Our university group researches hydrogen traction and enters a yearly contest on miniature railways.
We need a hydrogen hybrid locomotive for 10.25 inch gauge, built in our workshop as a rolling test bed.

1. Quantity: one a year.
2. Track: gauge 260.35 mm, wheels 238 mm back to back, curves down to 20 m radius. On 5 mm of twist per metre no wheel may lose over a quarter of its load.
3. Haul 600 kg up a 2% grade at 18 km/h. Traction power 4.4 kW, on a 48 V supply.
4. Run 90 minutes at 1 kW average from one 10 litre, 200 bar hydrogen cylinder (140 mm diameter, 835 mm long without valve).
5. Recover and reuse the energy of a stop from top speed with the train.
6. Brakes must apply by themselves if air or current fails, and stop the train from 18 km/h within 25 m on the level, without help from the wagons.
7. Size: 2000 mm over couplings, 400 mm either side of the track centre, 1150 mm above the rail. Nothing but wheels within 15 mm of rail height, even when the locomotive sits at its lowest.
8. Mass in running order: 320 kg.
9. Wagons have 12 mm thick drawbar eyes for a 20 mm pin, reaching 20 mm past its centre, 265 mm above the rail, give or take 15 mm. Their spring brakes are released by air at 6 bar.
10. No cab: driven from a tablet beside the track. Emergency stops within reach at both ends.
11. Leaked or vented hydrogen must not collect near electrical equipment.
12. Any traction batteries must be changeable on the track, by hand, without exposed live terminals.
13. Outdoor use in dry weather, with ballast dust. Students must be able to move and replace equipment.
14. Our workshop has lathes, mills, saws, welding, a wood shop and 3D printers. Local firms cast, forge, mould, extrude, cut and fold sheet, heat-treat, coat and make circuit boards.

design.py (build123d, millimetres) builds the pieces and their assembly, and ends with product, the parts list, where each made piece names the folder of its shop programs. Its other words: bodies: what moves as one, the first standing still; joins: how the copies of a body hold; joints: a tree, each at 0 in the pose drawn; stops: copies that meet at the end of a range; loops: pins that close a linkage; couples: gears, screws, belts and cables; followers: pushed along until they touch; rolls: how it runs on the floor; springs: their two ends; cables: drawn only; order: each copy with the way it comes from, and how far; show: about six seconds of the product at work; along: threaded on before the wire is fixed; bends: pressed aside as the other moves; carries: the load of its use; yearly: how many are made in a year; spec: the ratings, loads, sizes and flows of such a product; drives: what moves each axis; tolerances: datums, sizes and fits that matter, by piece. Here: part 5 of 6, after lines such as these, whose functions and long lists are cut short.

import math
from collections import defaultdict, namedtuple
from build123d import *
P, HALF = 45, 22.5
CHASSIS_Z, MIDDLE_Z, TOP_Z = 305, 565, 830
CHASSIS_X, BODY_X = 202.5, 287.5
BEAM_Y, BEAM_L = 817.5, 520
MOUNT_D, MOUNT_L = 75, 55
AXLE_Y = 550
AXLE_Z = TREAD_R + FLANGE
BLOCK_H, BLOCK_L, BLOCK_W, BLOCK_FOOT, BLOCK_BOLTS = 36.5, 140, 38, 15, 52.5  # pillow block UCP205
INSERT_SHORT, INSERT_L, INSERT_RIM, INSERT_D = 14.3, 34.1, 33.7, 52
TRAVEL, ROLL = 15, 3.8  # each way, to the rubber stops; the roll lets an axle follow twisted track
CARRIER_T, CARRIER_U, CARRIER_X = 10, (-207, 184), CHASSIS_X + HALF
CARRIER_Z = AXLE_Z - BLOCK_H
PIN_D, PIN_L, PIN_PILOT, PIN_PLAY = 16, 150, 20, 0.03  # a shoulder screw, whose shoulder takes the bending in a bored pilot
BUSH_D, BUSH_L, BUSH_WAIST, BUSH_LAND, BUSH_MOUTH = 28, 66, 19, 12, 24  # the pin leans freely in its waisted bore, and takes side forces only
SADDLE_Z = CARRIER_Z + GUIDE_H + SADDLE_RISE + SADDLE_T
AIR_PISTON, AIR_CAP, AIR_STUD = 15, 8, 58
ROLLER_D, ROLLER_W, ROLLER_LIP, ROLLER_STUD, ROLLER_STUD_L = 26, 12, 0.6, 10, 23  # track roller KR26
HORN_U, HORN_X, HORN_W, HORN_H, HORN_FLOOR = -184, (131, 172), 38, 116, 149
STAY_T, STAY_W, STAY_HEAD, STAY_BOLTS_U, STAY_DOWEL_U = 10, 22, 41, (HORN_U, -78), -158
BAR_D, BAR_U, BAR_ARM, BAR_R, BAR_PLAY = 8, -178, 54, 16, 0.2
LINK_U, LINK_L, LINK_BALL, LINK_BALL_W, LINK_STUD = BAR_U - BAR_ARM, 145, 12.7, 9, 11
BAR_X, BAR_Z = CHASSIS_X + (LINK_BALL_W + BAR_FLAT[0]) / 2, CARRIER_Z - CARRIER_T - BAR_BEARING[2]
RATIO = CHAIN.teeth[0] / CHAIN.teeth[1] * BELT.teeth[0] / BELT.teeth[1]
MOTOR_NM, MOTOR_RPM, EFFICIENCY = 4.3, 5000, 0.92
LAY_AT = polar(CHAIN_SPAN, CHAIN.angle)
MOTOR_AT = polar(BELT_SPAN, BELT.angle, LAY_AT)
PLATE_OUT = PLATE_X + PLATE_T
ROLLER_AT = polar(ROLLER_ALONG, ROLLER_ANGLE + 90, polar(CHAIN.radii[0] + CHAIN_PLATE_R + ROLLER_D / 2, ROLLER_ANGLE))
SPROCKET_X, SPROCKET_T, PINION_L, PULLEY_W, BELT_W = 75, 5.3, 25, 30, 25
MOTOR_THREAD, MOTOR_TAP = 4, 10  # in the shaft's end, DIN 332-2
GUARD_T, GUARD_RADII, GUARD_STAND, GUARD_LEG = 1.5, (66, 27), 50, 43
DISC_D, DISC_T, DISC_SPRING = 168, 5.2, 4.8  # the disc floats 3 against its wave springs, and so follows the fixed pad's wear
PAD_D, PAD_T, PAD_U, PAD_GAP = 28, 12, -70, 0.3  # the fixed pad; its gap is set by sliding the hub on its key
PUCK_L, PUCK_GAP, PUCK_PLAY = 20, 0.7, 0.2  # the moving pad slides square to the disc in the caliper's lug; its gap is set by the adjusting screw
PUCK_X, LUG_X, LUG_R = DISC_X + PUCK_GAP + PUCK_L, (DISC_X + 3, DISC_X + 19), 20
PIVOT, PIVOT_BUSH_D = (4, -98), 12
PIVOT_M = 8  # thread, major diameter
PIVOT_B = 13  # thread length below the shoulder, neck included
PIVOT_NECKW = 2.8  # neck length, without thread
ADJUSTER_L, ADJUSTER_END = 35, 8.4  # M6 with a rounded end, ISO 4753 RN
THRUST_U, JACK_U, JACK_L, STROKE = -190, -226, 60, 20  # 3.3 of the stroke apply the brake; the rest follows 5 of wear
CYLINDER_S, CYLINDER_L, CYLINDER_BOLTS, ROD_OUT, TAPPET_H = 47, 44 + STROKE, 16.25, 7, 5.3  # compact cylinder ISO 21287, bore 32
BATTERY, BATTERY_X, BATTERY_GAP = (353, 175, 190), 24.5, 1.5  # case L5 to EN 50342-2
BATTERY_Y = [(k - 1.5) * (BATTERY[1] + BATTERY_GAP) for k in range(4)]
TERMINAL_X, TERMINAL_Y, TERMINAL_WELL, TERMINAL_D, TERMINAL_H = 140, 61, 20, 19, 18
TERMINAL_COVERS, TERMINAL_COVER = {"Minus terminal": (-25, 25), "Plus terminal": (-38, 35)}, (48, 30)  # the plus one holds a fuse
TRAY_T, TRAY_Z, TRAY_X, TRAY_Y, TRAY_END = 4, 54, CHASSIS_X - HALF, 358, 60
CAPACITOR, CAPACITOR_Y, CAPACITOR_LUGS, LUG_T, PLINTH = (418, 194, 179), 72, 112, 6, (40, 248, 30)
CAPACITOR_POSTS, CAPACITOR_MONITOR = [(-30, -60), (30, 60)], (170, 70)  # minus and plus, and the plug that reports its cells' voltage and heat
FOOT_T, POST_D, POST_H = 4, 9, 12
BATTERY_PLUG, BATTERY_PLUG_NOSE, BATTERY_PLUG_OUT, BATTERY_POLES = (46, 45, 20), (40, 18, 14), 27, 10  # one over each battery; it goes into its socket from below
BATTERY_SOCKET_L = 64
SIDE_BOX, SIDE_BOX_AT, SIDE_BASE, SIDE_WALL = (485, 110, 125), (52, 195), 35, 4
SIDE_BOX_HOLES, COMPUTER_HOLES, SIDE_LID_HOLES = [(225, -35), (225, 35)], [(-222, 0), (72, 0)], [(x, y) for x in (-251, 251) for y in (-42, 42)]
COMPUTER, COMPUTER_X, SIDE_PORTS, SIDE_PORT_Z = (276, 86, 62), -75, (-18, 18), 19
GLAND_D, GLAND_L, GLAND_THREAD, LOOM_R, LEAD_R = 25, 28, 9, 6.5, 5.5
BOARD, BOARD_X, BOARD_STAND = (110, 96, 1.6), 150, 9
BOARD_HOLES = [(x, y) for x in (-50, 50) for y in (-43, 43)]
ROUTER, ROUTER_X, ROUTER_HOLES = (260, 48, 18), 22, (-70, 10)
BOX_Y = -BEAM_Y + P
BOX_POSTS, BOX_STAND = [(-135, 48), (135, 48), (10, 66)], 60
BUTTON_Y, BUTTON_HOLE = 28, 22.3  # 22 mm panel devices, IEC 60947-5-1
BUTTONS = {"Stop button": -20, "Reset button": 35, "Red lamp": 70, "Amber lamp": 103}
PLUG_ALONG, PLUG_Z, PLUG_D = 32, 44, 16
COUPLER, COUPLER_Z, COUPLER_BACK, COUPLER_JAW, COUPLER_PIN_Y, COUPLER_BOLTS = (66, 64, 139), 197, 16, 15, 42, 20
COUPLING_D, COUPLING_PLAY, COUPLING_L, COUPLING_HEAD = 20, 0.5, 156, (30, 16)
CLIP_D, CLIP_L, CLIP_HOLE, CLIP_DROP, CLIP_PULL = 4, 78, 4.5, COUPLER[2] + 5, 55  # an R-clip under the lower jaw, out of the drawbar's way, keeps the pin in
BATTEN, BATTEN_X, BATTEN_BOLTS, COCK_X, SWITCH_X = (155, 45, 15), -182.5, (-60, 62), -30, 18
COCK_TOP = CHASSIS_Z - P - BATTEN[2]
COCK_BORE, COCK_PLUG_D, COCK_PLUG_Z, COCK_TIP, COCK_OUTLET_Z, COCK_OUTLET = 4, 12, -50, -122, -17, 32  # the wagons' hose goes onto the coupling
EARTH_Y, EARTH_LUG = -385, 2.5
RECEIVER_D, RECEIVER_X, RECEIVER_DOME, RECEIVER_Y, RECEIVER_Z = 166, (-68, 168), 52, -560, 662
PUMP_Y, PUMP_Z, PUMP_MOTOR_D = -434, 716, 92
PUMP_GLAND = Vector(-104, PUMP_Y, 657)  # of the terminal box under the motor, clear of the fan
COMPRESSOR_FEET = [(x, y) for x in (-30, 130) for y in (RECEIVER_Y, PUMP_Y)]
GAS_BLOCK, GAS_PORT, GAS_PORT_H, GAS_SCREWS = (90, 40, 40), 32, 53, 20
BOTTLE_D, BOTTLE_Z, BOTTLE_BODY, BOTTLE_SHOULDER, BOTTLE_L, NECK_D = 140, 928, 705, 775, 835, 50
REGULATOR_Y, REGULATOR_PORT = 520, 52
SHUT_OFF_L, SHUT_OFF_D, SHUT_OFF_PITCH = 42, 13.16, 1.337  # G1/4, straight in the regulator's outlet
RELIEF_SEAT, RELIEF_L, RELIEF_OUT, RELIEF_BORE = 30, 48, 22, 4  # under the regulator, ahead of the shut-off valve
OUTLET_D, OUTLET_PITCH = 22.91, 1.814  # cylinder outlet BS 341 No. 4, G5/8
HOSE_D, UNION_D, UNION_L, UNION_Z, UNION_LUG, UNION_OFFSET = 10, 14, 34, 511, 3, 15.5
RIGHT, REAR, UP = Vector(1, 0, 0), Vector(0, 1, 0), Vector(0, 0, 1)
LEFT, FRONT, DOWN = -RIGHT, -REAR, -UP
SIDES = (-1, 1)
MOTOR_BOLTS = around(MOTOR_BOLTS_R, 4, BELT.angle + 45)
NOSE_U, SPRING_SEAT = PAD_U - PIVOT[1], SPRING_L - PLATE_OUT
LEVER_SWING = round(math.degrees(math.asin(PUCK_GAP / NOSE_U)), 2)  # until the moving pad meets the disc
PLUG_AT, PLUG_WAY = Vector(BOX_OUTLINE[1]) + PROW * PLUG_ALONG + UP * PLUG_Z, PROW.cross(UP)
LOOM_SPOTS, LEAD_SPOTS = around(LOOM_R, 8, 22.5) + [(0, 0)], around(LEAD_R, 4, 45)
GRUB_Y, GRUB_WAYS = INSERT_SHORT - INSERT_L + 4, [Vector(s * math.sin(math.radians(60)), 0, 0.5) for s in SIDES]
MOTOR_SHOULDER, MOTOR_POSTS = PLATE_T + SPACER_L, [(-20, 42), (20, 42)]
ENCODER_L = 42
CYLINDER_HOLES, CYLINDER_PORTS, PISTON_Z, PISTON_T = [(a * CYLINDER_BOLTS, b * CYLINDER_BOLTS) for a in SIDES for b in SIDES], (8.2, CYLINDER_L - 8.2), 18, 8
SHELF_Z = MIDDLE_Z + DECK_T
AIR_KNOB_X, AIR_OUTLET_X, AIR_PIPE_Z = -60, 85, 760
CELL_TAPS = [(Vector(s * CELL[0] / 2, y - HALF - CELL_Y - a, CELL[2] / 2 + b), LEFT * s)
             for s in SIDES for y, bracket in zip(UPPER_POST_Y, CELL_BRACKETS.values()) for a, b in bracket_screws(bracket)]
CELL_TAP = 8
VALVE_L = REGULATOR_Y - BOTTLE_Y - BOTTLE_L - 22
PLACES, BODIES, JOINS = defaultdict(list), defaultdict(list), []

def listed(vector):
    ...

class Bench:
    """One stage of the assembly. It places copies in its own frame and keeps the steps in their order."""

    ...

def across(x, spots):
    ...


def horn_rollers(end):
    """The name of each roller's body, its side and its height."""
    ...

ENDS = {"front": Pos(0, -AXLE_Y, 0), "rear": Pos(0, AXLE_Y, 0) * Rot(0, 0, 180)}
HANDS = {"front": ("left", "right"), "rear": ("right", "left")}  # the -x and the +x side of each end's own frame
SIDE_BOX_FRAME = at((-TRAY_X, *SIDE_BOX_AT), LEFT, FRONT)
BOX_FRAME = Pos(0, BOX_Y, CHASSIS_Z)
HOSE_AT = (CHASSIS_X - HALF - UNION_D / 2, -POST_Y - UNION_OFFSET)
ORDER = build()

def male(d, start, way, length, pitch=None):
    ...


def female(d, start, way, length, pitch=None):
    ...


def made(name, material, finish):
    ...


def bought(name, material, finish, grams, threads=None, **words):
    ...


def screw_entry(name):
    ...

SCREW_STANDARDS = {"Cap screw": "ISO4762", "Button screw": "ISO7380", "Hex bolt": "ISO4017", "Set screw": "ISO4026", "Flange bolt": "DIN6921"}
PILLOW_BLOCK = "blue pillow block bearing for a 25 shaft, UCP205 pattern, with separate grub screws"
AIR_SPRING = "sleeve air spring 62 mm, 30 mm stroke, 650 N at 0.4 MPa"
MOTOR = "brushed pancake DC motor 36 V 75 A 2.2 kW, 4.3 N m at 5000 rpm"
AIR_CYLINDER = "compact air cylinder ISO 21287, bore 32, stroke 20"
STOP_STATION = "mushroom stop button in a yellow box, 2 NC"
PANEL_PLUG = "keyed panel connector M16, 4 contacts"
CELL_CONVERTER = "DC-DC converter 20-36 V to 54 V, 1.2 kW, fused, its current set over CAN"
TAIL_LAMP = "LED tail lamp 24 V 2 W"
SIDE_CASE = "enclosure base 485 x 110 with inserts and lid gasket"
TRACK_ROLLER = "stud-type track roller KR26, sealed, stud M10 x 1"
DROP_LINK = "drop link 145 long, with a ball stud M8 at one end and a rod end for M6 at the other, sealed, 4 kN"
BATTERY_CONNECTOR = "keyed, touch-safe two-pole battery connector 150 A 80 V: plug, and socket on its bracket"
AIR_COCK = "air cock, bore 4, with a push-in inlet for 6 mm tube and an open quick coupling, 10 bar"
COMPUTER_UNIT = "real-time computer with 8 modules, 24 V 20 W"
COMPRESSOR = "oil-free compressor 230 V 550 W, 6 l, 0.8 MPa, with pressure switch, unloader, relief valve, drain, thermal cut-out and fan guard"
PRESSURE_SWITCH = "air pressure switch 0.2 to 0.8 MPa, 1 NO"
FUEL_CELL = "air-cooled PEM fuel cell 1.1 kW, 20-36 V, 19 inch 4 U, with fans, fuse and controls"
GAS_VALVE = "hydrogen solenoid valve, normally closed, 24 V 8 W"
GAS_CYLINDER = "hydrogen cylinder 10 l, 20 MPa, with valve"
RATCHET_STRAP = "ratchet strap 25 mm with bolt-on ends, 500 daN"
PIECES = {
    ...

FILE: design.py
    **made("Anti-roll bar", "alloy steel 42CrMo4", "#38383a paint"),
    **made("Bar bearing", "acetal (POM)", "black plastic"),
    **made("Motor plate", "aluminium 6061-T6", "aluminium"),
    **made("Chain plate", "aluminium 6061-T6", "aluminium"),
    **made("Layshaft housing", "aluminium 6061-T6", "aluminium"),
    **made("Layshaft", "steel C45", "steel"),
    **made("Layshaft spacer", "steel C45", "blackened steel"),
    **made("End washer", "mild steel S235", "zinc steel"),
    **made("Belt guard", "aluminium 5052-H32", "black paint"),
    **made("Chain hood", "aluminium 5052-H32", "black paint"),
    **made("Chain guard", "aluminium 5052-H32", "black paint"),
    **made("Caliper block", "aluminium 6061-T6", "aluminium"),
    **made("Brake lever", "structural steel S355", "zinc steel"),
    **made("Brake spring", "spring steel", "blackened steel"),
    **made("Spring cap", "mild steel S235", "zinc steel"),
    **made("Spring guide", "aluminium 6061-T6", "aluminium"),
    **made("Battery tray", "aluminium 5052-H32", "black paint"),
    **made("Lower deck", "aluminium 5052-H32", "aluminium"),
    **made("Plinth", "acetal (POM)", "white plastic"),
    **made("Contactor cover", "aluminium 5052-H32", "black paint"),
    **made("Side panel", "acetal (POM)", "white plastic"),
    **made("Interlock board", "FR4", "green plastic"),
    **made("Control box", "aluminium 5052-H32", "#2f8fa6 paint"),
    **made("Button panel", "aluminium 5052-H32", "black paint"),
    **made("Inverter tray", "aluminium 5052-H32", "aluminium"),
    **made("Compressor shelf", "aluminium 5052-H32", "#3a3a3e paint"),
    **made("Front cell bracket", "aluminium 5052-H32", "aluminium"),
    **made("Rear cell bracket", "aluminium 5052-H32", "aluminium"),
    **made("Gas deck", "aluminium 5052-H32", "aluminium"),
    **made("Gas pipe", "stainless steel 316", "stainless steel"),
    **made("Top deck", "aluminium 5052-H32", "#6f6b6c paint"),
    **made("Front shield", "mild steel S235", "#3a3433 paint"),
    **made("Side shield", "mild steel S235", "black paint"),
    **made("Front cradle", "pine", "pine"),
    **made("Rear cradle", "pine", "pine"),
    **made("Valve batten", "pine", "pine"),
    **made("Coupler", "aluminium 6061-T6", "aluminium"),
    **made("Coupler plate", "mild steel S235", "zinc steel"),
    **made("Coupling pin", "steel C45", "#8a5636 paint"),
    **made("Motor washer", "mild steel S235", "zinc steel"),
    "Hammer nut": bought("hammer nut for profile 45, slot 10, M8, steel", "steel", "zinc steel", 6.6, female(8, (0, 0, 2.5), DOWN, 8.5)),
    "Gusset": bought("die-cast gusset 45 x 45 for slotted profile", "aluminium", "aluminium", 62),
    "Joining plate": bought("joining plate 45 x 90 x 3 for slotted profile, two holes", "steel", "#6f6b6c paint", 92),
    "End cap": bought("end cap for profile 45 x 45", "PA6", "black plastic", 9),
    "Nut M6": {"bought": "ISO4032 M6"},
    "Nut M10": {"bought": "ISO4035 M10x1"},
    "Washer M10": {"bought": "ISO7089 M10"},
    "Nut M12": {"bought": "ISO4035 M12"},
    "Encoder nut": {"bought": "ISO4035 M12x1"},
    "Nut M16": {"bought": "ISO4035 M16x1.5"},
    "Lock nut M5": {"bought": "ISO7040 M5"},
    "Washer M5": {"bought": "ISO7089 M5"},
    "Lock nut M6": {"bought": "ISO7040 M6"},
    "Lock nut M8": {"bought": "ISO7040 M8"},
    "Washer M8": {"bought": "ISO7089 M8"},
    "Clinch nut": {"bought": "CLINCH M5"},
    "Clinch nut M6": {"bought": "CLINCH M6"},
    "Dowel": bought("hardened dowel pin 10 m6 x 40, steel, ISO 8734", "hardened steel, 60 HRC", "steel", 24.6),
    "R-clip": bought("R-clip 4 mm, for 16 to 20 mm pin, DIN11024, stainless A2", "stainless spring steel 301", "stainless steel", 18.2, flexible=True),
    "Hold-down": bought("battery hold-down clamp for foot B13", "steel", "zinc steel", 70),
    "Short stud": {"bought": "STUD M5x16"},
    "Long stud": {"bought": "STUD M5x20"},
    "Batten washer": bought("large washer 6.4 x 18 x 1.6, ISO 7093", "steel", "zinc steel", 2.8),
    "Earth lug": bought("ring terminal for M8 on a serrated washer", "copper", "zinc steel", 4),
    "Panel nut": bought("mounting nut M22 x 1.5 for panel devices", "PA6", "black plastic", 3, female(22, (0, 0, 0), UP, 6, 1.5)),
    "Wave spring": bought("multi-turn wave spring 8.5 x 12, free 6.5, solid 1.6, 5 N/mm", "stainless spring steel 301", "stainless steel", 0.5),
    "Rebound washer": bought("small washer 17 x 28 x 2.5, ISO 7092", "steel", "zinc steel", 7.6),
    "Roller washer": bought("thick washer 10.5 x 25 x 4, DIN 7349", "steel", "zinc steel", 12.7),
    "Adjusting screw": bought("hexagon screw M6 x 35 with rounded end, 10.9", "steel", "blackened steel", 9.5, male(6, (0, 0, 0), DOWN, ADJUSTER_L)),
    "Pivot screw": bought("shoulder screw 10 x 40, M8, ISO 7379, 12.9", "alloy steel 12.9", "blackened steel", 38.9, male(PIVOT_M, (0, 0, -PIVOT_NECKW), DOWN, PIVOT_B - PIVOT_NECKW)),
    "Disc screw": bought("shoulder screw 8 x 10, M6, 12.9, with thread lock patch", "steel", "blackened steel", 11.6, male(6, (0, 0, -DISC_T - DISC_SPRING), DOWN, 11)),
    "Guide pin": bought("shoulder screw 16 x 150, M12, 12.9, with thread lock patch", "steel", "steel", 284, male(12, (0, 0, -PIN_L), DOWN, 18)),
    "Wheel key": bought("parallel key DIN6885 A 8 x 7 x 25, steel C45", "steel C45", "steel", 10.2),
    "Hub key": bought("parallel key DIN6885 A 10 x 8 x 32, steel C45", "steel C45", "steel", 18.7),
    "Layshaft key": bought("parallel key DIN6885 A 5 x 5 x 20, steel C45", "steel C45", "steel", 3.6),
    "Motor key": bought("parallel key DIN6885 A 4 x 4 x 20, steel C45", "steel C45", "steel", 2.3),
    "Guard standoff": bought("hexagon standoff M5 x 50, male-female, steel", "steel", "zinc steel", 21, male(5, (0, 0, 0), DOWN, 8) + female(5, (0, 0, GUARD_STAND), DOWN, 12)),
    "Panel standoff": bought("hexagon standoff M5 x 60, female-female, steel", "steel", "zinc steel", 22, female(5, (0, 0, 0), UP, 12) + female(5, (0, 0, BOX_STAND), DOWN, 12)),
    "Panel spacer": bought("aluminium spacer 8.4 x 18 x 20", "aluminium", "aluminium", 11),
    "Thin grommet": bought("rubber grommet 25 x 19 for 2 mm sheet", "rubber", "black rubber", 3, flexible=True),
    "Cable tie": bought("cable tie 4.8 x 250", "PA6", "black plastic", 1.5, flexible=True),
    "Rail tie": bought("cable tie 4.8 x 250", "PA6", "#2a3f8f plastic", 1.5, flexible=True),
    "Loom gland": bought("cable gland M25 x 1.5 with an insert for 9 cables of 4 mm, IP68", "PA6", "black plastic", 20, male(GLAND_D, (0, 0, 0), DOWN, GLAND_THREAD, 1.5)),
    "Lead gland": bought("cable gland M25 x 1.5 with an insert for 4 cables of 6 mm, IP68", "PA6", "black plastic", 20, male(GLAND_D, (0, 0, 0), DOWN, GLAND_THREAD, 1.5)),
    "Hose tie": bought("cable tie 4.8 x 300", "PA6", "black plastic", 1.6, flexible=True),
    "Hose union": bought("push-in union with a fixing lug, for 10 mm hose, 1 MPa", "PA6", "black plastic", 12),
    "Panel washer": bought("large washer 8.4 x 24 x 2, ISO 7093", "steel", "zinc steel", 6),
    "Pillow block": bought(PILLOW_BLOCK, "cast iron", "#24407e paint", 610),
    "Insert outer ring": bought(PILLOW_BLOCK, "bearing steel 100Cr6", "steel", 105),
    "Insert inner ring": bought(PILLOW_BLOCK, "bearing steel 100Cr6", "steel", 86, [female(6, Vector(0, GRUB_Y, BLOCK_H) + way * INSERT_RIM / 2, -way, 4.3)[0] for way in GRUB_WAYS]),
    "Bearing outer ring": {"bought": "BEARING 6202"},
    "Bearing inner ring": {"bought": "BEARING 6202"},
    "Lever bush": bought("wrapped composite bush 10 x 12 x 10", "steel with bronze and PTFE lining", "steel", 2.6),
    "Air spring piston": bought(AIR_SPRING, "PA6-GF30", "black plastic", 30, female(8, (0, 0, 0), UP, 12)),
    "Air spring bellows": bought(AIR_SPRING, "rubber", "black rubber", 45),
    "Air spring cap": bought(AIR_SPRING, "steel", "zinc steel", 150, male(12, (0, 0, AIR_STUD), DOWN, 25) + female(6, (0, 0, AIR_STUD), DOWN, 6)),
    "Side tank": bought("air reservoir 0.2 l, 16 bar, with three push-in ports, two with a 1 mm choke", "stainless steel 304", "stainless steel", 400),
    "Height sensor": bought("optical distance sensor 50 to 300 mm, 0-10 V, 24 V 0.7 W, IP67, on its bracket", "ABS", "black plastic", 45),
    "Spring elbow": bought("push-in elbow M6 for 6 mm tube, 10 bar", "brass", "brass", 14, male(6, (0, 0, 0), DOWN, 4.5)),
    "Cylinder elbow": bought("push-in elbow G1/8 for 6 mm tube, 10 bar", "brass", "brass", 16, male(9.73, (0, 0, 0), DOWN, 4.5, 0.907)),
    "Breather": bought("sintered breather G1/8", "brass", "brass", 7, male(9.73, (0, 0, 0), DOWN, 4.5, 0.907)),
    "Chain wheel": bought("plate sprocket 06B-1, 57 teeth, bore 50, 4 holes on 74", "steel C45", "steel", 860),
    "Pinion": bought("sprocket 06B-1, 15 teeth, bore 15 with keyway, hardened teeth", "steel C45", "blackened steel", 165),
    "Chain": bought("roller chain 06B-1, simplex, 68 pitches", "steel", "blackened steel", 265),
    "Roller stud": bought(TRACK_ROLLER, "bearing steel 100Cr6", "steel", 33, male(ROLLER_STUD, (0, 0, -ROLLER_STUD_L), UP, 12, 1)),
    "Tension roller": bought(TRACK_ROLLER, "bearing steel 100Cr6", "steel", 27),
    "Horn roller": bought(TRACK_ROLLER, "bearing steel 100Cr6", "steel", 27),
    "Link stud": bought(DROP_LINK, "steel", "blackened steel", 22, male(8, (0, 0, 0), UP, LINK_STUD)),
    "Drop link": bought(DROP_LINK, "steel", "black paint", 70),
    "Link ball": bought(DROP_LINK, "bearing steel 100Cr6", "steel", 5),
    "Big pulley": bought("timing pulley 5M-25, 72 teeth, bore 15 with keyway", "aluminium", "aluminium", 420),
    "Motor pulley": bought("timing pulley 5M-25, 20 teeth, flanged, bore 12 with keyway", "steel", "zinc steel", 125),
    "Belt": bought("timing belt round-tooth 5 mm, 25 wide, endless, 500 long, 100 teeth", "rubber", "black rubber", 42, flexible=True),
    "Motor": bought(MOTOR, "aluminium", "black paint", 2150, [female(6, (*p, 0), UP, 11)[0] for p in MOTOR_BOLTS]),
    "Motor rotor": bought(MOTOR, "copper and steel", "copper", 850, female(MOTOR_THREAD, (0, 0, 0.5 - MOTOR_SHOULDER - PULLEY_W), UP, MOTOR_TAP)),
    "Encoder": bought("Hall gear-tooth encoder M12 x 1, two channels, 24 V 15 mA", "brass", "chrome", 30, male(12, (0, 0, 0), UP, ENCODER_L - 6, 1)),
    "Fixed pad": bought("round brake pad 28 x 12, 4 of sintered lining on steel, M5", "sintered bronze", "#6b5a48 paint", 52, female(5, (0, 0, 0), UP, 6.6)),
    "Moving pad": bought("round brake pad 28 x 20, 6 of sintered lining on steel, with a holding magnet in its back", "sintered bronze", "#6b5a48 paint", 90),
    "Brake cylinder": bought(AIR_CYLINDER, "aluminium", "aluminium", 283, [female(6, (*p, CYLINDER_L), DOWN, 12)[0] for p in CYLINDER_HOLES] + [female(9.73, (0, -CYLINDER_S / 2, z), REAR, 6, 0.907)[0] for z in CYLINDER_PORTS]),
    "Brake rod": bought(AIR_CYLINDER, "stainless steel 304", "stainless steel", 60, female(8, (0, 0, CYLINDER_L + ROD_OUT), DOWN, 14)),
    "Rubber mount": bought("rubber buffer 75 x 55, kind C, M12, 55 Shore A", "rubber", "black rubber", 430, female(12, (0, 0, 0), UP, 14) + female(12, (0, 0, MOUNT_L), DOWN, 14)),
    "Battery": bought("sealed lead-acid leisure battery 12 V 90 Ah, case L5 with foot B13", "PP", "black plastic", 22000),
    "Minus terminal": bought("battery post clamp for 25 mm2 in an insulating cover", "PA6", "black plastic", 90),
    "Plus terminal": bought("battery post clamp for 25 mm2 with a fuse 200 A 80 V DC, in an insulating cover", "PA6", "red plastic", 160),
    "Battery socket": bought(BATTERY_CONNECTOR, "PC", "grey plastic", 150),
    "Battery plug": bought(BATTERY_CONNECTOR, "PC", "grey plastic", 80),
    "Supercapacitor module": bought("supercapacitor module 48 V 165 F with cell balancing and a monitor plug", "aluminium", "#9b9a98 paint", 14000, female(8, (*CAPACITOR_POSTS[1], CAPACITOR[2]), UP, POST_H)),
    "Terminal fuse": bought("terminal fuse 100 A 80 V DC with an insulating cap", "PA6", "red plastic", 45, male(8, (0, 0, 0), DOWN, 10)),
    "Fuel cell converter": bought(CELL_CONVERTER, "aluminium", "#5a78a8 paint", 2600),
    "Converter plug": bought(CELL_CONVERTER, "PA6", "white plastic", 15),
    "Motor controller": bought("two-channel regenerative motor controller 60 V 2 x 150 A, with CAN and an isolated enable input", "aluminium", "black paint", 1800),
    "Auxiliary converter": bought("DC-DC converter 48 V to 24 V, 150 W, fused", "aluminium", "#2c4c9c paint", 650),
    "Supercapacitor converter": bought("two-way DC-DC converter 24-48 V to 48 V, 80 A, common minus, fused, with soft start and a monitor input, its current set over CAN", "aluminium", "aluminium", 1700),
    "Fuse box": bought("three-way fuse box 58 V DC, with fuses of 60, 30 and 7.5 A", "PA6", "black plastic", 170),
    "Levelling valve block": bought("air suspension levelling unit with a fill and a vent valve for each of 2 axles, 4 height inputs and 2 supply outlets, 24 V 8 W, 10 bar", "aluminium", "aluminium", 650),
    "Brake solenoid valve": bought("3/2 solenoid valve on a base with 4 outlets, normally vented, with a 1.2 mm choke in its supply, 24 V 3 W, 10 bar", "aluminium", "black paint", 190),
    "Contactor": bought("sealed DC contactor 200 A, coil 24 V 6 W", "PA6", "black plastic", 430),
    "Precharge resistor": bought("resistor 100 ohm 50 W in aluminium housing", "aluminium", "brass", 35),
    "Return diode": bought("power diode 200 V 150 A on its heat sink", "aluminium", "black paint", 220),
    "Inverter": bought("sine inverter 48 V to 230 V, 2000 W, 4000 W surge, fused, with earth leakage trip and an isolated 24 V enable input", "aluminium", "#23409a paint", 4600),
    "Isolator": bought("three-pole DC isolator 250 A 80 V in its enclosure, lockable, IP65", "PC", "red plastic", 850),
    "Charging socket": bought("keyed two-pole charging socket 50 A with a flap, a 40 A fuse and a contact that the plug opens", "PA6", "grey plastic", 170),
    "Stop button": bought("emergency stop button 22 mm, 40 mm head, 2 NC", "PC", "red plastic", 60, male(22, (0, 0, 0), DOWN, 14, 1.5)),
    "Reset button": bought("push button 22 mm, green, 2 NO", "PC", "#1f9d78 plastic", 35, male(22, (0, 0, 0), DOWN, 14, 1.5)),
    "Red lamp": bought("LED pilot lamp 22 mm, red, 24 V 0.5 W", "PC", "red plastic", 20, male(22, (0, 0, 0), DOWN, 14, 1.5)),
    "Amber lamp": bought("LED pilot lamp 22 mm, amber, 24 V 0.5 W", "PC", "#e8a818 plastic", 20, male(22, (0, 0, 0), DOWN, 14, 1.5)),
    "Stop station": bought(STOP_STATION, "PC", "yellow plastic", 110, [female(4, (s * 24, s * 24, 0), UP, 11)[0] for s in SIDES]),
    "Station button": bought(STOP_STATION, "PC", "red plastic", 60),
    "Panel plug": bought(PANEL_PLUG, "PA6", "white plastic", 35, male(PLUG_D, (0, 0, 0), DOWN, 14, 1.5)),
    "Plug cap": bought(PANEL_PLUG, "PA6", "#2a3f8f plastic", 5),
    "Tail lamp": bought(TAIL_LAMP, "aluminium", "aluminium", 260, male(12, (0, 0, 0), DOWN, 15)),
    "Tail lens": bought(TAIL_LAMP, "PC", "red plastic", 12),
    "Hydrogen detector": bought("hydrogen detector with relay contact, 24 V 1 W", "aluminium", "grey paint", 160),
    "Side box base": bought(SIDE_CASE, "PC", "#8e9294 plastic", 340, [female(4, (*p, SIDE_BASE), DOWN, 10)[0] for p in SIDE_LID_HOLES] + [female(3, (BOARD_X + a, b, SIDE_WALL + BOARD_STAND), DOWN, 7)[0] for a, b in BOARD_HOLES]
                            + [female(GLAND_D, (SIDE_BOX[0] / 2, b, SIDE_PORT_Z), LEFT, SIDE_WALL, 1.5)[0] for b in SIDE_PORTS]),
    "Side box lid": bought("clear lid for enclosure 485 x 110", "PC", "clear", 550),
    "Computer": bought(COMPUTER_UNIT, "aluminium", "#77797c paint", 1200),
    "Input module": bought(COMPUTER_UNIT, "aluminium", "#4a4c50 paint", 140),
    "Output module": bought(COMPUTER_UNIT, "aluminium", "#3f7fd6 paint", 140),
    "Router": bought("wireless router 24 V 6 W", "ABS", "black plastic", 280, [female(4, (a - ROUTER_X, 0, 0), UP, 11)[0] for a in ROUTER_HOLES]),
    "Compressor": bought(COMPRESSOR, "steel", "black paint", 8200, [female(6, (*p, SHELF_Z), UP, 9)[0] for p in COMPRESSOR_FEET]),
    "Compressor pump": bought(COMPRESSOR, "aluminium", "aluminium", 1900),
    "Compressor fan": bought(COMPRESSOR, "aluminium", "aluminium", 90),
    "Fan guard": bought(COMPRESSOR, "PA6", "black plastic", 25),
    "Drain cock": bought(COMPRESSOR, "brass", "chrome", 15),
    "Air regulator": bought(COMPRESSOR, "brass", "brass", 150),
    "Regulator knob": bought(COMPRESSOR, "ABS", "red plastic", 12),
    "Train pipe cock": bought(AIR_COCK, "brass", "brass", 210, female(6, (0, 0, 0), DOWN, 11)),
    "Cock plug": bought(AIR_COCK, "brass", "brass", 20),
    "Switch stem": bought(PRESSURE_SWITCH, "aluminium", "grey paint", 45, female(6, (0, 0, 0), DOWN, 11)),
    "Pressure switch": bought(PRESSURE_SWITCH, "ABS", "red plastic", 90),
    "Switch knob": bought(PRESSURE_SWITCH, "ABS", "yellow plastic", 6),
    "Fuel cell": bought(FUEL_CELL, "steel", "#a7aca8 paint", 10000, [female(5, spot, way, CELL_TAP)[0] for spot, way in CELL_TAPS]),
    "Fuel cell stack": bought(FUEL_CELL, "graphite", "#2a2a2a paint", 15300),
    "Fuel cell front": bought(FUEL_CELL, "aluminium", "black paint", 690),
    "Fuel cell display": bought(FUEL_CELL, "PC", "#1c7a45 plastic", 10),
    "Hydrogen valve": bought(GAS_VALVE, "stainless steel 316", "#77797c paint", 1300, [female(6, (s * GAS_SCREWS, 0, 0), UP, 10)[0] for s in SIDES]),
    "Coil cap": bought(GAS_VALVE, "PA6", "white plastic", 15),
    "Flow meter": bought("hydrogen mass flow meter 20 l/min, 24 V 2 W", "stainless steel 316", "stainless steel", 900, [female(6, (s * GAS_SCREWS, 0, 0), UP, 10)[0] for s in SIDES]),
    "Line regulator": bought("hydrogen line regulator 0.6 bar with relief valve", "stainless steel 316", "stainless steel", 1200, [female(6, (s * GAS_SCREWS, 0, 0), UP, 10)[0] for s in SIDES]),
    "Gas cylinder": bought(GAS_CYLINDER, "alloy steel 42CrMo4", "#cf5a58 paint", 15500),
    "Cylinder valve": bought(GAS_CYLINDER, "brass", "#55565a paint", 600, female(OUTLET_D, (0, 0, VALVE_L), DOWN, 18, OUTLET_PITCH)),  # its thread is left-handed
    "Cylinder regulator": bought("hydrogen cylinder regulator 200 to 5 bar with gauge, a 0.5 mm inlet restrictor and two outlets G1/4", "brass", "#9fc0e6 paint", 1100, male(OUTLET_D, (0, 0, 0), DOWN, 16, OUTLET_PITCH)  # its thread is left-handed
                                 + female(SHUT_OFF_D, (REGULATOR_PORT, 0, 22), LEFT, 12, SHUT_OFF_PITCH) + female(SHUT_OFF_D, (0, -RELIEF_SEAT, 22), REAR, 12, SHUT_OFF_PITCH)),
    "Shut-off valve": bought("hydrogen solenoid valve G1/4, normally closed, with excess-flow limiter, 24 V 6 W, 10 bar", "stainless steel 316", "stainless steel", 280, male(SHUT_OFF_D, (0, 0, 0), LEFT, 10, SHUT_OFF_PITCH)),
    "Relief valve": bought("hydrogen relief valve G1/4, set to 7 bar, seat 4 mm, with a piped outlet", "stainless steel 316", "stainless steel", 110, male(SHUT_OFF_D, (0, 0, 0), UP, 10, SHUT_OFF_PITCH)),
    "Ring strap": bought("lashing strap 25 mm x 2 m, 500 daN", "webbing", "#c5d8f2 fabric", 60, flexible=True),
    "Deck strap": bought(RATCHET_STRAP, "webbing", "#c5d8f2 fabric", 25, flexible=True),

    "Ratchet": bought(RATCHET_STRAP, "steel", "#c9b98a paint", 170),
    "Spare strap": bought("lashing strap 25 mm x 0.5 m, 500 daN", "webbing", "#c5d8f2 fabric", 15, flexible=True),
    "Lashing": bought("lashing strap 25 mm x 3 m, 500 daN", "webbing", "#a5c4ee fabric", 80, flexible=True),
    **{name: screw_entry(name) for name in PLACES if name.split(" M")[0] in SCREW_STANDARDS},
}

BAR_SWING, LINK_SWING = round(math.degrees(math.asin(TRAVEL / BAR_ARM)), 1), 1.5  # as far as heave and roll take them
BAR_TWIST = math.ceil(2 * math.degrees(math.asin(CHASSIS_X * math.radians(ROLL) / BAR_ARM)))
JOINTS, STOPS, LOOPS, COUPLES, FOLLOWERS, SPRINGS, DRIVES = [], [], [], [], [], [], []
for n, (end, frame) in enumerate(ENDS.items(), 1):
    here = Bench(frame)
    carrier, across_track, pin = f"{end} carrier", here.way(RIGHT), 4 * n - 3
    joint = lambda name, kind, on, moves, point, axis, **words: JOINTS.append({"name": f"{end} {name}", "type": kind, "on": on, "moves": f"{end} {moves}", "at": here.point(point), "axis": axis, **words})
    joint("suspension", "turn-slide", "frame", "carrier", (0, 0, CARRIER_Z - CARRIER_T + BUSH_L / 2), [0, 0, 1], about=[0, 1, 0], range={"slide": [-TRAVEL, TRAVEL], "turn": [-ROLL, ROLL]},
          after={f"{end} suspension.{move}": 0 for move in ("slide", "turn")})  # each range is from mid travel
    for body, s, z in horn_rollers(end):
        JOINTS.append({"name": body, "type": "hinge", "on": "frame", "moves": body, "at": here.point((s * (CHASSIS_X - HALF - STAY_T), HORN_U, z)), "axis": [1, 0, 0]})
    first, second = (f"{hand} bar arm" for hand in HANDS[end])
    joint("bar", "hinge", carrier, first, (0, BAR_U, BAR_Z), [1, 0, 0], range=[-BAR_SWING, BAR_SWING], after={f"{end} suspension.turn": 0})
    joint("bar twist", "hinge", f"{end} {first}", second, (0, BAR_U, BAR_Z), [1, 0, 0], range=[-BAR_TWIST, BAR_TWIST], flexes=f"Anti-roll bar-{n}")
    SPRINGS.append({"copy": f"Anti-roll bar-{n}", **{word: [f"{end} {arm}", here.point((s * BAR_X, LINK_U, BAR_Z))] for word, arm, s in zip(("from", "to"), (first, second), SIDES)}})
    for s, hand in zip(SIDES, HANDS[end]):
        joint(f"{hand} link", "ball", "frame", f"{hand} link", (s * CHASSIS_X, LINK_U, BAR_Z + LINK_L), [0, 0, 1], range=[-LINK_SWING, LINK_SWING])
        LOOPS.append({"between": [f"{end} {hand} link", f"{end} {hand} bar arm"], "type": "ball", "at": here.point((s * CHASSIS_X, LINK_U, BAR_Z)), "axis": [1, 0, 0]})
    joint("axle", "hinge", carrier, "wheelset", (0, 0, AXLE_Z), [1, 0, 0])  # the brake disc floats on it against wave springs
    joint("layshaft", "hinge", carrier, "layshaft", across(0, [LAY_AT])[0], [1, 0, 0])
    joint("rotor", "hinge", carrier, "rotor", across(0, [MOTOR_AT])[0], [1, 0, 0])
    joint("roller", "hinge", carrier, "roller", across(0, [ROLLER_AT])[0], [1, 0, 0])
    joint("brake", "slide", carrier, "brake rod", (PLATE_OUT, THRUST_U, AXLE_Z), across_track, range=[0, STROKE])
    joint("brake lever", "hinge", carrier, "brake lever", (*PIVOT, AXLE_Z), [0, 0, 1], range=[0, LEVER_SWING])
    joint("pad", "slide", carrier, "pad", (PUCK_X, PAD_U, AXLE_Z), here.way(LEFT), range=[0, PUCK_GAP])
    jaw = (0, AXLE_Y - BEAM_Y - HALF - COUPLER_PIN_Y, COUPLER_Z + COUPLER[2] - CLIP_DROP)
    joint("coupling", "slide", "frame", "coupling pin", jaw, [0, 0, 1], range=[0, COUPLING_L + 4], loose=True, after={f"{end} clip": CLIP_PULL})
    joint("clip", "slide", "frame", "clip", jaw, here.way(LEFT), range=[0, CLIP_PULL], loose=True)
    joint("cock", "hinge", "frame", "cock plug", (BATTEN_X + COCK_X, AXLE_Y - BEAM_Y, COCK_TOP + COCK_PLUG_Z), here.way(REAR), range=[0, 90], holds_by=[f"Cock plug-{n}", f"Train pipe cock-{n}"])
    STOPS += [{"joint": f"{end} suspension.slide", "at": TRAVEL, "between": [f"Guide block-{pin}", f"Bump stop-{pin}"]},
              {"joint": f"{end} suspension.slide", "at": -TRAVEL, "between": [f"Carrier-{n}", f"Rebound stop-{pin}"]},
              *({"joint": f"{end} suspension.turn", "at": -s * ROLL * across_track[0], "between": [f"Guide block-{pin + 1 + s}", f"Bump stop-{pin + 1 + s}"]} for s in SIDES),
              {"joint": f"{end} brake lever", "at": LEVER_SWING, "between": [f"Adjusting screw-{n}", f"Moving pad-{n}"]},  # once the pad lies on the disc
              {"joint": f"{end} pad", "at": PUCK_GAP, "between": [f"Moving pad-{n}", f"Brake disc-{n}"]},
              {"joint": f"{end} pad", "at": 0, "between": [f"Moving pad-{n}", f"Adjusting screw-{n}"]},
              *({"joint": f"{end} brake", "at": stroke, "between": [f"Brake rod-{n}", f"Brake cylinder-{n}"]} for stroke in (0, STROKE))]
    COUPLES += [{"follows": f"{end} layshaft", "drive": f"{end} axle", "between": [f"Pinion-{n}", f"Chain wheel-{n}"], "belt": f"Chain-{n}"},
                {"follows": f"{end} rotor", "drive": f"{end} layshaft", "between": [f"Motor pulley-{n}", f"Big pulley-{n}"], "belt": f"Belt-{n}"}]
    FOLLOWERS += [{"joint": f"{end} brake lever", "between": [f"Brake lever-{n}", f"Hex bolt M8x12, thread lock-{n}"], "toward": 1},
                  {"joint": f"{end} pad", "between": [f"Moving pad-{n}", f"Adjusting screw-{n}"], "toward": -1}]  # its magnet keeps it on the screw
    SPRINGS.append({"copy": f"Brake spring-{n}", "from": [carrier, here.point((-PLATE_OUT, THRUST_U, AXLE_Z))], "to": [f"{end} brake lever", here.point((SPRING_SEAT, THRUST_U, AXLE_Z))]})
    for k, s in enumerate(SIDES, 2 * n - 1):
        SPRINGS.append({"copy": f"Air spring bellows-{k}", "from": [carrier, here.point((s * CHASSIS_X, 0, SADDLE_Z + AIR_PISTON))], "to": ["frame", here.point((s * CHASSIS_X, 0, CHASSIS_Z - P - AIR_CAP))]})
    torque, thrust = round(MOTOR_NM * RATIO * EFFICIENCY), round(0.6 * math.pi * 16 ** 2)
    DRIVES += [{"joint": f"{end} axle", "by": [f"Motor-{n}", f"Motor rotor-{n}"], "rated": torque, "peak": 2 * torque, "speed": round(6 * MOTOR_RPM / RATIO), "brake": True},
               {"joint": f"{end} brake", "by": [f"Brake cylinder-{n}", f"Brake rod-{n}"], "rated": thrust, "peak": thrust, "speed": 50}]


def cable(d, finish, *corners, carrier=None, bend=0):
    """A cable or hose along corner points, rounded to its bend radius; its last stretch may ride on a carrier."""
    points = [Vector(p) for p in corners]
    legs = [b - a for a, b in zip(points, points[1:])]
    turns = [0] + [math.tan(math.radians(a.get_angle(b)) / 2) for a, b in zip(legs, legs[1:])] + [0]
    through = [(points[0], legs[0])]
    for k in range(1, len(legs)):
        trim = turns[k] * min(bend or 4.5 * d, *(legs[j].length / max(turns[j] + turns[j + 1], 1e-6) for j in (k - 1, k)))
        through += [(points[k] - legs[k - 1].normalized() * trim, legs[k - 1]), (points[k] + legs[k].normalized() * trim, legs[k])]
    through.append((points[-1], legs[-1]))
    through = [step for step, after in zip(through, through[1:]) if (after[0] - step[0]).length > 2] + through[-1:]
    return {"d": d, "finish": finish, "through": [[carrier if carrier and k >= len(through) - 2 else "frame", listed(p), listed(way.normalized())] for k, (p, way) in enumerate(through)]}


def through_gland(port, spot, out):
    """A lead's straight way through one hole of a gland of the side box, and on to a corner so far beyond it."""
    ways = (-GLAND_THREAD - 12, -GLAND_THREAD, GLAND_L, GLAND_L + out)
    return [(SIDE_BOX_FRAME * Pos(SIDE_BOX[0] / 2 + along, port + spot[1], SIDE_PORT_Z - spot[0])).position for along in ways]


def in_loom(k, start, *corners):
    """Lead k of the loom that leaves the side box by the upper gland and climbs onto the lower deck."""
    a, b = LOOM_SPOTS[k]
    *way, outer = through_gland(SIDE_PORTS[1], (a, b), 28 + a)
    climb = [(b - 238, outer.Y, outer.Z), (b - 238, outer.Y, 324 + a), (b - 238, -160 - b, 324 + a), (-180, -160 - b, 324 + a)]
    return cable(4, SIGNAL, *start, *way, outer, *climb, *corners, bend=13)


def by_lower_gland(k, finish, start, *corners):
    """One of the leads that hang at the left front corner."""
    return cable(6, finish, *start, *through_gland(SIDE_PORTS[0], LEAD_SPOTS[k], 18), *corners, bend=LOOSE)


PLUS, MINUS, EARTH, SIGNAL, AIR, LOOSE = "red rubber", "black rubber", "#4f8a3a rubber", "#55565a rubber", "#e3d326 plastic", 400
DEVICES_X = list(BUTTONS.values())
POLES_X, POLES_Z = CHASSIS_X + HALF + BATTERY_PLUG_OUT, CHASSIS_Z - HALF
SOCKET_TOP, ON_LIDS = POLES_Z + BATTERY_PLUG[1] + BATTERY_SOCKET_L, TRAY_Z + TRAY_T + BATTERY[2] + 4.5
LEAD_STARTS = [(MINUS, BATTERY_X - TERMINAL_X, -BATTERY_POLES), (PLUS, BATTERY_X + TERMINAL_X - 25, BATTERY_POLES)]
MINUS_END, PLUS_END = ((POLES_X, BATTERY_Y[k] + s * BATTERY_POLES) for k, s in ((0, -1), (3, 1)))
CABLES = [
    # The 48 V bus. Each battery's own lead lies on its lid and comes out with it; the series links join the sockets
    *[cable(9, finish, (x, y + TERMINAL_Y - TERMINAL_COVER[0] / 2, ON_LIDS), (x, y + pole, ON_LIDS), (POLES_X, y + pole, ON_LIDS), (POLES_X, y + pole, POLES_Z), bend=27)
      for y in BATTERY_Y for finish, x, pole in LEAD_STARTS],
    *[cable(9, MINUS, *[(POLES_X, y, SOCKET_TOP + rise) for y, rise in ((a + BATTERY_POLES, 0), (a + BATTERY_POLES, 33), (b - BATTERY_POLES, 33), (b - BATTERY_POLES, 0))], bend=27)
      for a, b in zip(BATTERY_Y, BATTERY_Y[1:])],
    cable(9, MINUS, (*MINUS_END, SOCKET_TOP), (*MINUS_END, 430), (60, -290, 385), (-45, -295, 364), (-45, -229.5, 364)),  # battery to controller
    cable(9, PLUS, (*PLUS_END, SOCKET_TOP), (*PLUS_END, 440), (278, 36, 462), (278, 36, 429.5)),  # battery to the isolator's first pole
    cable(9, PLUS, (237, 36, 429.5), (237, 36, 462), (230, 287, 439), (179.5, 287, 439)),  # on to the bus stud of the supercapacitors' converter
    cable(9, PLUS, (175, 287, 445), (175, 287, 484), (68, 279, 484), (68, 279, 374), (-20.5, 279, 374)),  # on to the return diode
    *[cable(9, PLUS, (-29.5, y, 374), (-80.5, y, 374)) for y in (251, 279)],  # the diode lies across the contactor
    cable(9, PLUS, (-25, 246.5, 374), (-25, 195, 374), (56, 185, 440), (56, 200, 527), (56, -62, 524), (-15, -225, 440), (-15, -225, 370)),  # contactor to controller
    cable(9, PLUS, (130, 237, 445), (130, 237, 545), (197, 140, 545), (197, -110, 545), (197, -110, 355)),  # bus to the fuse box
    cable(9, PLUS, (44, 132, 546), (115, 132, 546), (116, 190, 546), (116, 190, 480), (237, 190, 480), (237, 12, 480), (237, 12, 429.5)),  # supercapacitors' fuse to the second pole
    cable(9, PLUS, (278, 12, 429.5), (278, 12, 490), (265, 237, 490), (175, 237, 485), (175, 237, 445)),  # on to their converter
    cable(9, MINUS, (-30, 16.5, 524), (-30, 60, 524), (-30, 160, 546), (105, 237, 546), (105, 237, 445)),
    cable(9, MINUS, (-30, 7.5, 524), (-30, -62, 524), (-45, -225, 448), (-45, -225, 370)),  # common minus
    cable(3, PLUS, (-130, 251, 341), (-130, 251, 374), (-89.5, 251, 374)),  # precharge
    cable(3, PLUS, (-130, 279, 341), (-130, 279, 374), (-89.5, 279, 374)),
    cable(7, PLUS, (-60, 285, 630), (-60, 330, 630), (-60, 330, 560), (-193, 200, 560), (-193, -225, 560), (-193, -225, 430)),  # fuel cell to converter
    cable(7, MINUS, (-35, 285, 630), (-35, 330, 630), (-35, 330, 560), (-171, 195, 560), (-171, -225, 560), (-171, -225, 430)),
    cable(7, MINUS, (-121, -225, 430), (-121, -225, 470), (-72, -225, 470), (-76, -225, 364), (-49.5, -225, 364)),  # converter to bus
    cable(7, PLUS, (-143, -225, 430), (-143, -225, 495), (-15, -275, 495), (120, -275, 495), (237, -200, 490), (237, -12, 490), (237, -12, 429.5)),  # converter to the third pole
    cable(7, PLUS, (278, -12, 429.5), (278, -12, 475), (278, -170, 475), (197, -170, 460), (197, -170, 355)),  # on to the fuse box
    cable(9, PLUS, (278, -135, 349.5), (278, -135, 458), (278, -36, 458), (278, -36, 429.5)),  # charging socket to the battery's side of the first pole
    cable(6, MINUS, (237, -159, 349.5), (237, -159, 400), (150, -170, 445), (-60, -150, 440), (-60, -190, 400), (-45, -220.5, 366)),
    cable(7, MINUS, (-30, 12, 530), (-30, 12, 558), (20, -280, 558), (20, -340.5, 558)),  # inverter
    cable(7, PLUS, (197, -130, 355), (197, -130, 558), (45, -270, 558), (45, -340.5, 558)),
    cable(4, MINUS, (20, -345, 564), (20, -345, 584), (140, -345, 584), (140, -345, 529)),  # auxiliary converter
    cable(4, PLUS, (197, -190, 355), (197, -190, 470), (197, -280, 555), (190, -345, 555), (190, -345, 529)),
    cable(4, EARTH, (-174.5, -370, 558), (-198, -370, 558), (-218.5, -377, 546)),  # inverter's earth to the body
    cable(4, EARTH, (-218.5, EARTH_Y, 534.5), (-214, EARTH_Y, 510), (-228, -395, 470), (-228, -395, 370), (-226, EARTH_Y, 308), (-210.5, EARTH_Y, 308)),  # body to chassis, past the rubber mounts
    # Motors and encoders, with slack to the carriers
    cable(8, PLUS, (15, -335, 370), (15, -335, 425), (90, -440, 425), (90, -530, 370), (42, -530, 370), carrier="front carrier"),
    cable(8, MINUS, (40, -335, 370), (40, -335, 410), (105, -420, 410), (105, -570, 370), (42, -570, 370), carrier="front carrier"),
    cable(8, PLUS, (65, -225, 370), (65, -225, 440), (78, -62, 523), (78, 210, 523), (78, 390, 470), (-95, 440, 430), (-95, 530, 370), (-42, 530, 370), carrier="rear carrier"),
    cable(8, MINUS, (90, -225, 370), (90, -225, 440), (90, -62, 523), (90, 210, 523), (90, 400, 485), (-108, 455, 445), (-108, 570, 370), (-42, 570, 370), carrier="rear carrier"),
    cable(4, SIGNAL, (135, -335, 370), (135, -335, 390), (90, -380, 385), (0, -385, 375), (0, -430, 340), (0, -510, 235), (26.2, -510, 235), carrier="front carrier"),
    cable(4, SIGNAL, (135, -225, 370), (135, -225, 390), (150, -50, 521), (150, 330, 521), (130, 400, 420), (0, 395, 385), (0, 430, 340), (0, 510, 235), (-26.2, 510, 235), carrier="rear carrier"),
    # The loom from the interlock board and the computer
    in_loom(0, [(-196.5, -144, 218), (-196.5, -155, 218)], (-105, -160, 330), (-105, -120, 335), (-95, 200, 330), (10, 200, 345), (12, 265, 374), (-62.5, 265, 374)),  # contactor coil
    in_loom(1, [(-196.5, -144, 228), (-196.5, -155, 228)], (-152, -166, 326.5), (-130, -180, 400), (-95, -185, 536), (60, -300, 536), (165, -300, 548), (165, -345, 548), (165, -345, 529)),  # 24 V supply
    in_loom(2, [(-203, -134, 228), (-203, -150, 228)], (-130, -166, 321.5), (-112, -194, 390), (-108, -198, 545), (-10, -290, 558), (-10, -340.5, 558)),  # inverter's enable
    in_loom(3, [(-222, -11, 216), (-222, -135, 216)], (-80, -165, 318), (-78, -215, 340), (-87, -255, 380), (-60, -255, 395), (-60, -255, 370)),  # CAN to the controller
    in_loom(4, [(-203, -134, 205), (-203, -145, 207)], (-75, -151, 318), (-60, -152, 341), (-40.5, -152, 341)),  # brake valve
    in_loom(5, [(-196.5, -144, 172), (-202, -147, 186), (-199, -152, 204)], (-152, -154, 321.5), (-150, -85, 325), (-150, -72, 408), (222, -72, 408), (237, -135, 385), (237, -135, 349.5)),  # charging socket's contact
    in_loom(6, [(-196.5, -140, 189), (-196.5, -150, 189)], (-134, -148, 326), (-134, 150, 318), (-105, 185, 324), (-105, 185, 500), (0, 370, 500), (0, 400, 800), (-20, 400, 800)),  # hydrogen detector
    in_loom(7, [(-196.5, -144, 206), (-196.5, -153, 206)], (-118, -157, 330), (-118, -120, 335), (-118, 190, 330), (-125, 186, 490), (-190, 400, 490), (-190, 400, 660), (-190, 534, 660)),  # hydrogen valves
    in_loom(8, [(-203, -134, 218), (-203, -150, 217)], (-108, -160, 324), (-95, -195, 340), (-92, -280, 364), (-64.5, -280, 364)),  # controller's enable
    cable(4, SIGNAL, (113, -255, 370), (113, -255, 400), (138, -50, 522), (146, 190, 522), (146, 250, 505), (128, 262, 480), (128, 262, 445)),  # CAN on to the supercapacitors' converter
    cable(4, SIGNAL, (170, 142, 530), (170, 142, 560), (158, 230, 560), (152, 262, 490), (152, 262, 445)),  # their monitor to it
    cable(4, SIGNAL, (-9.5, -152, 341), (10, -152, 341), (10, -105, 349), (35.5, -105, 349)),  # levelling unit's supply
    cable(4, SIGNAL, (62, -105, 355), (62, -105, 372), (-52, -75, 369), (-100, -130, 345), (-90, -200, 320), (-90, -385, 320), (-144, -390, 320), (-144, -390, 250), (-164, -390, 250)),  # height sensors
    cable(4, SIGNAL, (128, -105, 355), (128, -105, 372), (160, -105, 372), (163, -240, 335), (168, -330, 316), (144, -390, 314), (144, -390, 250), (164, -390, 250)),
    cable(4, SIGNAL, (84, -105, 355), (84, -105, 372), (20, -70, 372), (20, -60, 316), (20, 180, 316), (35, 215, 316), (35, 378, 316), (-144, 390, 316), (-144, 390, 250), (-164, 390, 250)),
    cable(4, SIGNAL, (106, -105, 355), (106, -105, 372), (115, -60, 372), (115, -60, 316), (115, 195, 311), (75, 205, 311), (80, 320, 311), (144, 390, 318), (144, 390, 250), (164, 390, 250)),
    cable(4, SIGNAL, (-169, 555, 680), (-60, 555, 695), (-60, 555, 664)),  # flow meter
    cable(4, SIGNAL, (-190, 576, 680), (-190, 600, 680), (-130, 580, 780), (-69, 550, 890), (-69, 533, 890)),  # shut-off valve at the cylinder
    cable(4, SIGNAL, (-190, 576, 660), (-190, 640, 660), (-270, 770, 595), (-325.5, 798, 595), (-325.5, 798, 565)),  # tail lamp
    cable(4, SIGNAL, (-20, 400, 815), (30, 400, 815), (165, 400, 768), (165, 490, 768), (165, 490, 860), (165, 336.5, 860)),  # rear stop button
    cable(4, SIGNAL, (-196.5, -50, 203), (-196.5, -36, 203), (-210, -22, 203), (-210, -11, 203)),  # computer's supply, watchdog and brake contact
    cable(6, MINUS, (-208, -425, 498), (-240, -425, 498), (-245, -425, 425), (-245, -560, 425), (-150, -715, 450), (-145, -690, 590), (-145, -520, 615), (-140, PUMP_Y, PUMP_GLAND.Z), PUMP_GLAND, bend=LOOSE),  # compressor's mains lead
    # The leads that hang at the left front corner
    by_lower_gland(1, MINUS, [(-222, -11, 186), (-222, -125, 186)], (-255, -255, 130), (-330, -190, 120), (-325, -236, 300), (-325, -230, 490), (-320, -290, 600), (-250, -390, 640), (-205, -385, 605), (-205, -345, 605)),  # computer to fuel cell
    by_lower_gland(0, "white plastic", [(-212, -11, 178), (-212, -125, 178)], (-215, -270, 190), (-300, -275, 215), (-280, -330, 310), (-285, -400, 370), (-290, -465, 330), (-290, -460, 140), (-290, -350, 105), (-290, -240, 150), (-290, -255, 300), (-285, -341, 380), (-246, -341, 380)),  # computer to the fuel cell's converter
    by_lower_gland(2, MINUS, [(-222, -11, 170), (-222, -125, 170)], (-240, -290, 140), (-310, -330, 190), (-262, -290, 205), (-260, -295, 253), (-260, -359, 253)),  # computer to router
    by_lower_gland(3, MINUS, [(-200, -134, 172), (-203, -150, 172)], (-215, -275, 170), (-270, -275, 320), (-280, -540, 315), (-310, -555, 400), (-330, -630, 510), (-330, -720, 580), (-300, -800, 610), (-220, -830, 560), (-160, -760, 450), (-130, -650, 420), (-90, -660, 337), (-90, -744.5, 337), (-30, -744.5, 337)),  # control box
    cable(6, "#ee8a4a plastic", (-260, -619, 253), (-260, -680, 253), (-260, -690, 480), (-325, -770, 490), (-325, -780, 610), (-320, -700, 660), (-320, -560, 620), (-320, -390, 530), (-320, -250, 390), (-320, -200, 270), (-320, -324, 339), (-290, -451, 416), (-190, -385, 438), (150, -300, 438), (152, -280, 552), (152, -385, 552), (140, -425, 556), (140, -425, 529), bend=LOOSE),  # router's supply
    cable(4, SIGNAL, *[(BOX_FRAME * Pos(PLUG_AT + PLUG_WAY * out)).position for out in (70, 95)], (85, -865, 335), (95, -865, 140), (-60, -865, 140), (-164.5, -830, 120), (-164.5, -817.5, 168), bend=LOOSE),  # pressure switch
    # Inside the control box the ten cores part at the stop button: a pair to each contact of the reset button, and one core and the common return to each lamp
    *[cable(d, finish, (DEVICES_X[k - 1] + 10, BOX_Y + BUTTON_Y, 333), (DEVICES_X[k] - 10, BOX_Y + BUTTON_Y, 333)) for d, finish, k in ((3, SIGNAL, 1), (2, MINUS, 3))],
    *[cable(d, finish, *[(x, BOX_Y + BUTTON_Y + y, 333 + 5 * tier) for x, y in ((DEVICES_X[0], 10), (DEVICES_X[0], 24), (DEVICES_X[k], 24), (DEVICES_X[k], 10))])
      for tier, (d, finish, k) in enumerate(((2, MINUS, 2), (3, SIGNAL, 1), (2, PLUS, 2), (2, PLUS, 3)))],
    cable(4, SIGNAL, *[(BOX_FRAME * Pos(PLUG_AT - PLUG_WAY * back)).position for back in (14, 30)], (DEVICES_X[0], BOX_Y, 349), (DEVICES_X[0], BOX_Y + BUTTON_Y - 10, 349)),
    # Air
    cable(HOSE_D, "white plastic", (AIR_OUTLET_X, RECEIVER_Y, 768), (95, -575, 815), (140, -665, 800), (170, -722, 690), (*HOSE_AT, 600), (*HOSE_AT, UNION_Z + UNION_L / 2), bend=70),
    cable(HOSE_D, MINUS, (*HOSE_AT, UNION_Z - UNION_L / 2), (*HOSE_AT, 312), (168, -380, 330), (175, -209, 418), (130, -130, 420), (130, -130, 355), bend=70),
    cable(6, AIR, (40, -130, 355), (40, -130, 385), (-14, -138, 385), (-14, -138, 347)),  # to the brake valve
    cable(6, AIR, (115, -130, 355), (115, -130, 385), (170, -245, 380), (190, -340, 365), (280, -440, 350), (280, -510, 350), (253.5, -550, 345), (253.5, -550, 317.5)),  # to the side tanks
    cable(6, AIR, (70, -130, 355), (70, -130, 390), (70, -60, 390), (70, -60, 316), (70, 300, 316), (100, 330, 320), (280, 400, 350), (280, 510, 350), (253.5, 550, 345), (253.5, 550, 317.5)),
    *[cable(6, AIR, (253.5, e * 590, 317.5), (253.5, e * 590, 375), (202.5, e * 470, 375), (202.5, e * 470, 329), (202.5, e * 533, 329)) for e in SIDES],  # from their chokes to the springs
    cable(6, AIR, (253.5, -510, 317.5), (253.5, -510, 350), (225, -420, 350), (150, -385, 400), (-80, -385, 392), (-202.5, -410, 329), (-202.5, -533, 329)),
    cable(6, AIR, (253.5, 510, 317.5), (253.5, 510, 345), (225, 420, 335), (100, 380, 335), (-202.5, 385, 329), (-202.5, 533, 329)),
    cable(6, AIR, (85, -130, 355), (85, -130, 420), (-90, -380, 410), (-110, -660, 400), (-105, -700, 245), (-110, -775, 235), (-164.5, -775, 195), (-164.5, -799.5, 195)),  # pressure switch, on the supply
    cable(6, AIR, (-36, -138, 347), (-36, -138, 410), (-40, -400, 425), (-20, -640, 425), (60, -645, 415), (85, -670, 385), (85, -675, 290), (70, -735, 245), (70, -740, 193.5), (100.8, -740, 193.5), carrier="front carrier"),  # brake cylinders
    cable(6, AIR, (-36, -108, 347), (-36, -108, 375), (45, -60, 375), (45, -60, 316), (45, 178, 316), (45, 210, 324), (40, 360, 335), (-60, 400, 400), (-60, 640, 420), (-85, 670, 385), (-85, 675, 290), (-70, 735, 245), (-70, 740, 193.5), (-100.8, 740, 193.5), carrier="rear carrier"),
    cable(6, AIR, (-36, -122, 347), (-36, -122, 432), (-10, -380, 430), (5, -630, 440), (140, -630, 420), (200, -640, 370), (80, -665, 330), (45, -700, 245), (20, -820, 240), (-18, -822, 205), (-120, -822, 120), (-212.5, -817.5, 85), (-212.5, -817.5, 123), bend=60),  # train pipe, vented with the brakes
    cable(6, AIR, (-14, -122, 347), (-14, -122, 390), (57, -60, 390), (57, -60, 316), (57, 300, 316), (45, 360, 350), (170, 400, 345), (168, 700, 335), (150, 775, 290), (150, 790, 200), (170, 817.5, 85), (212.5, 817.5, 85), (212.5, 817.5, 123)),  # its rear end
    # Hydrogen
    cable(10, MINUS, (-REGULATOR_PORT - SHUT_OFF_L, REGULATOR_Y, BOTTLE_Z), (-135, 520, 932), (-260, 520, 975), (-275, 520, 905), (-190, 520, 890), (-80, 520, 822), (102, 555, 770), (102, 555, 622), bend=LOOSE),
    cable(6, "stainless steel", (-222, 555, 622), (-222, 555, 660), (-222, 480, 660), (-150, 400, 630), (-150, 285, 630)),  # braided hose to the fuel cell
    cable(6, "stainless steel", (120, 285, 630), (120, 370, 630), (98, 463, 700), (98, 463, 965), (98, 500, 965)),  # purge gas leaves above everything that could light it
    cable(6, "stainless steel", (70, 535, 625), (70, 490, 625), (88, 463, 700), (88, 463, 965), (88, 500, 965)),  # and so does that of the line regulator's relief valve
    cable(6, "stainless steel", (RELIEF_OUT, REGULATOR_Y, 881), (108, REGULATOR_Y, 881), (108, 463, 885), (108, 463, 965), (108, 500, 965)),  # and that of the relief valve at the cylinder
]


def sprung(heave, roll):
    return {f"{end} suspension.{move}": value for end in ENDS for move, value in (("slide", heave), ("turn", roll))}


def train_pipe(end):
    """The way of the brake air through an end's cock, from the pipe to the coupling."""
    cock = Bench(ENDS[end] * Pos(BATTEN_X + COCK_X, AXLE_Y - BEAM_Y, COCK_TOP))
    return {"of": "air", "bar": 8, "bore": 3.5, "in": cock.point((0, 0, COCK_TIP + 3)), "out": cock.point((0, 3 - COCK_OUTLET, COCK_OUTLET_Z)), "open": {f"{end} cock": 90}, "shut": {f"{end} cock": 0}}


product = {
    "name": "Hydrogen hybrid locomotive, 10.25 inch gauge",
    "yearly": 1,
    "pieces": PIECES,
    "bodies": {"frame": BODIES["frame"], **BODIES},
    "joins": JOINS,  # the M12 core bolts and the couplers' M10 bolts squeeze hollow profile, and are tightened to 25 N m only
    "joints": JOINTS,
    "stops": STOPS,
    "loops": LOOPS,
    "couples": COUPLES,
    "followers": FOLLOWERS,
    "springs": SPRINGS,
    "bends": [[f"R-clip-{n}", f"Coupling pin-{n}"] for n in (1, 2)],
    "drives": DRIVES,
    "rolls": {"along": [0, -1, 0], "wheels": [["front axle", "Wheel-1"], ["rear axle", "Wheel-3"]]},
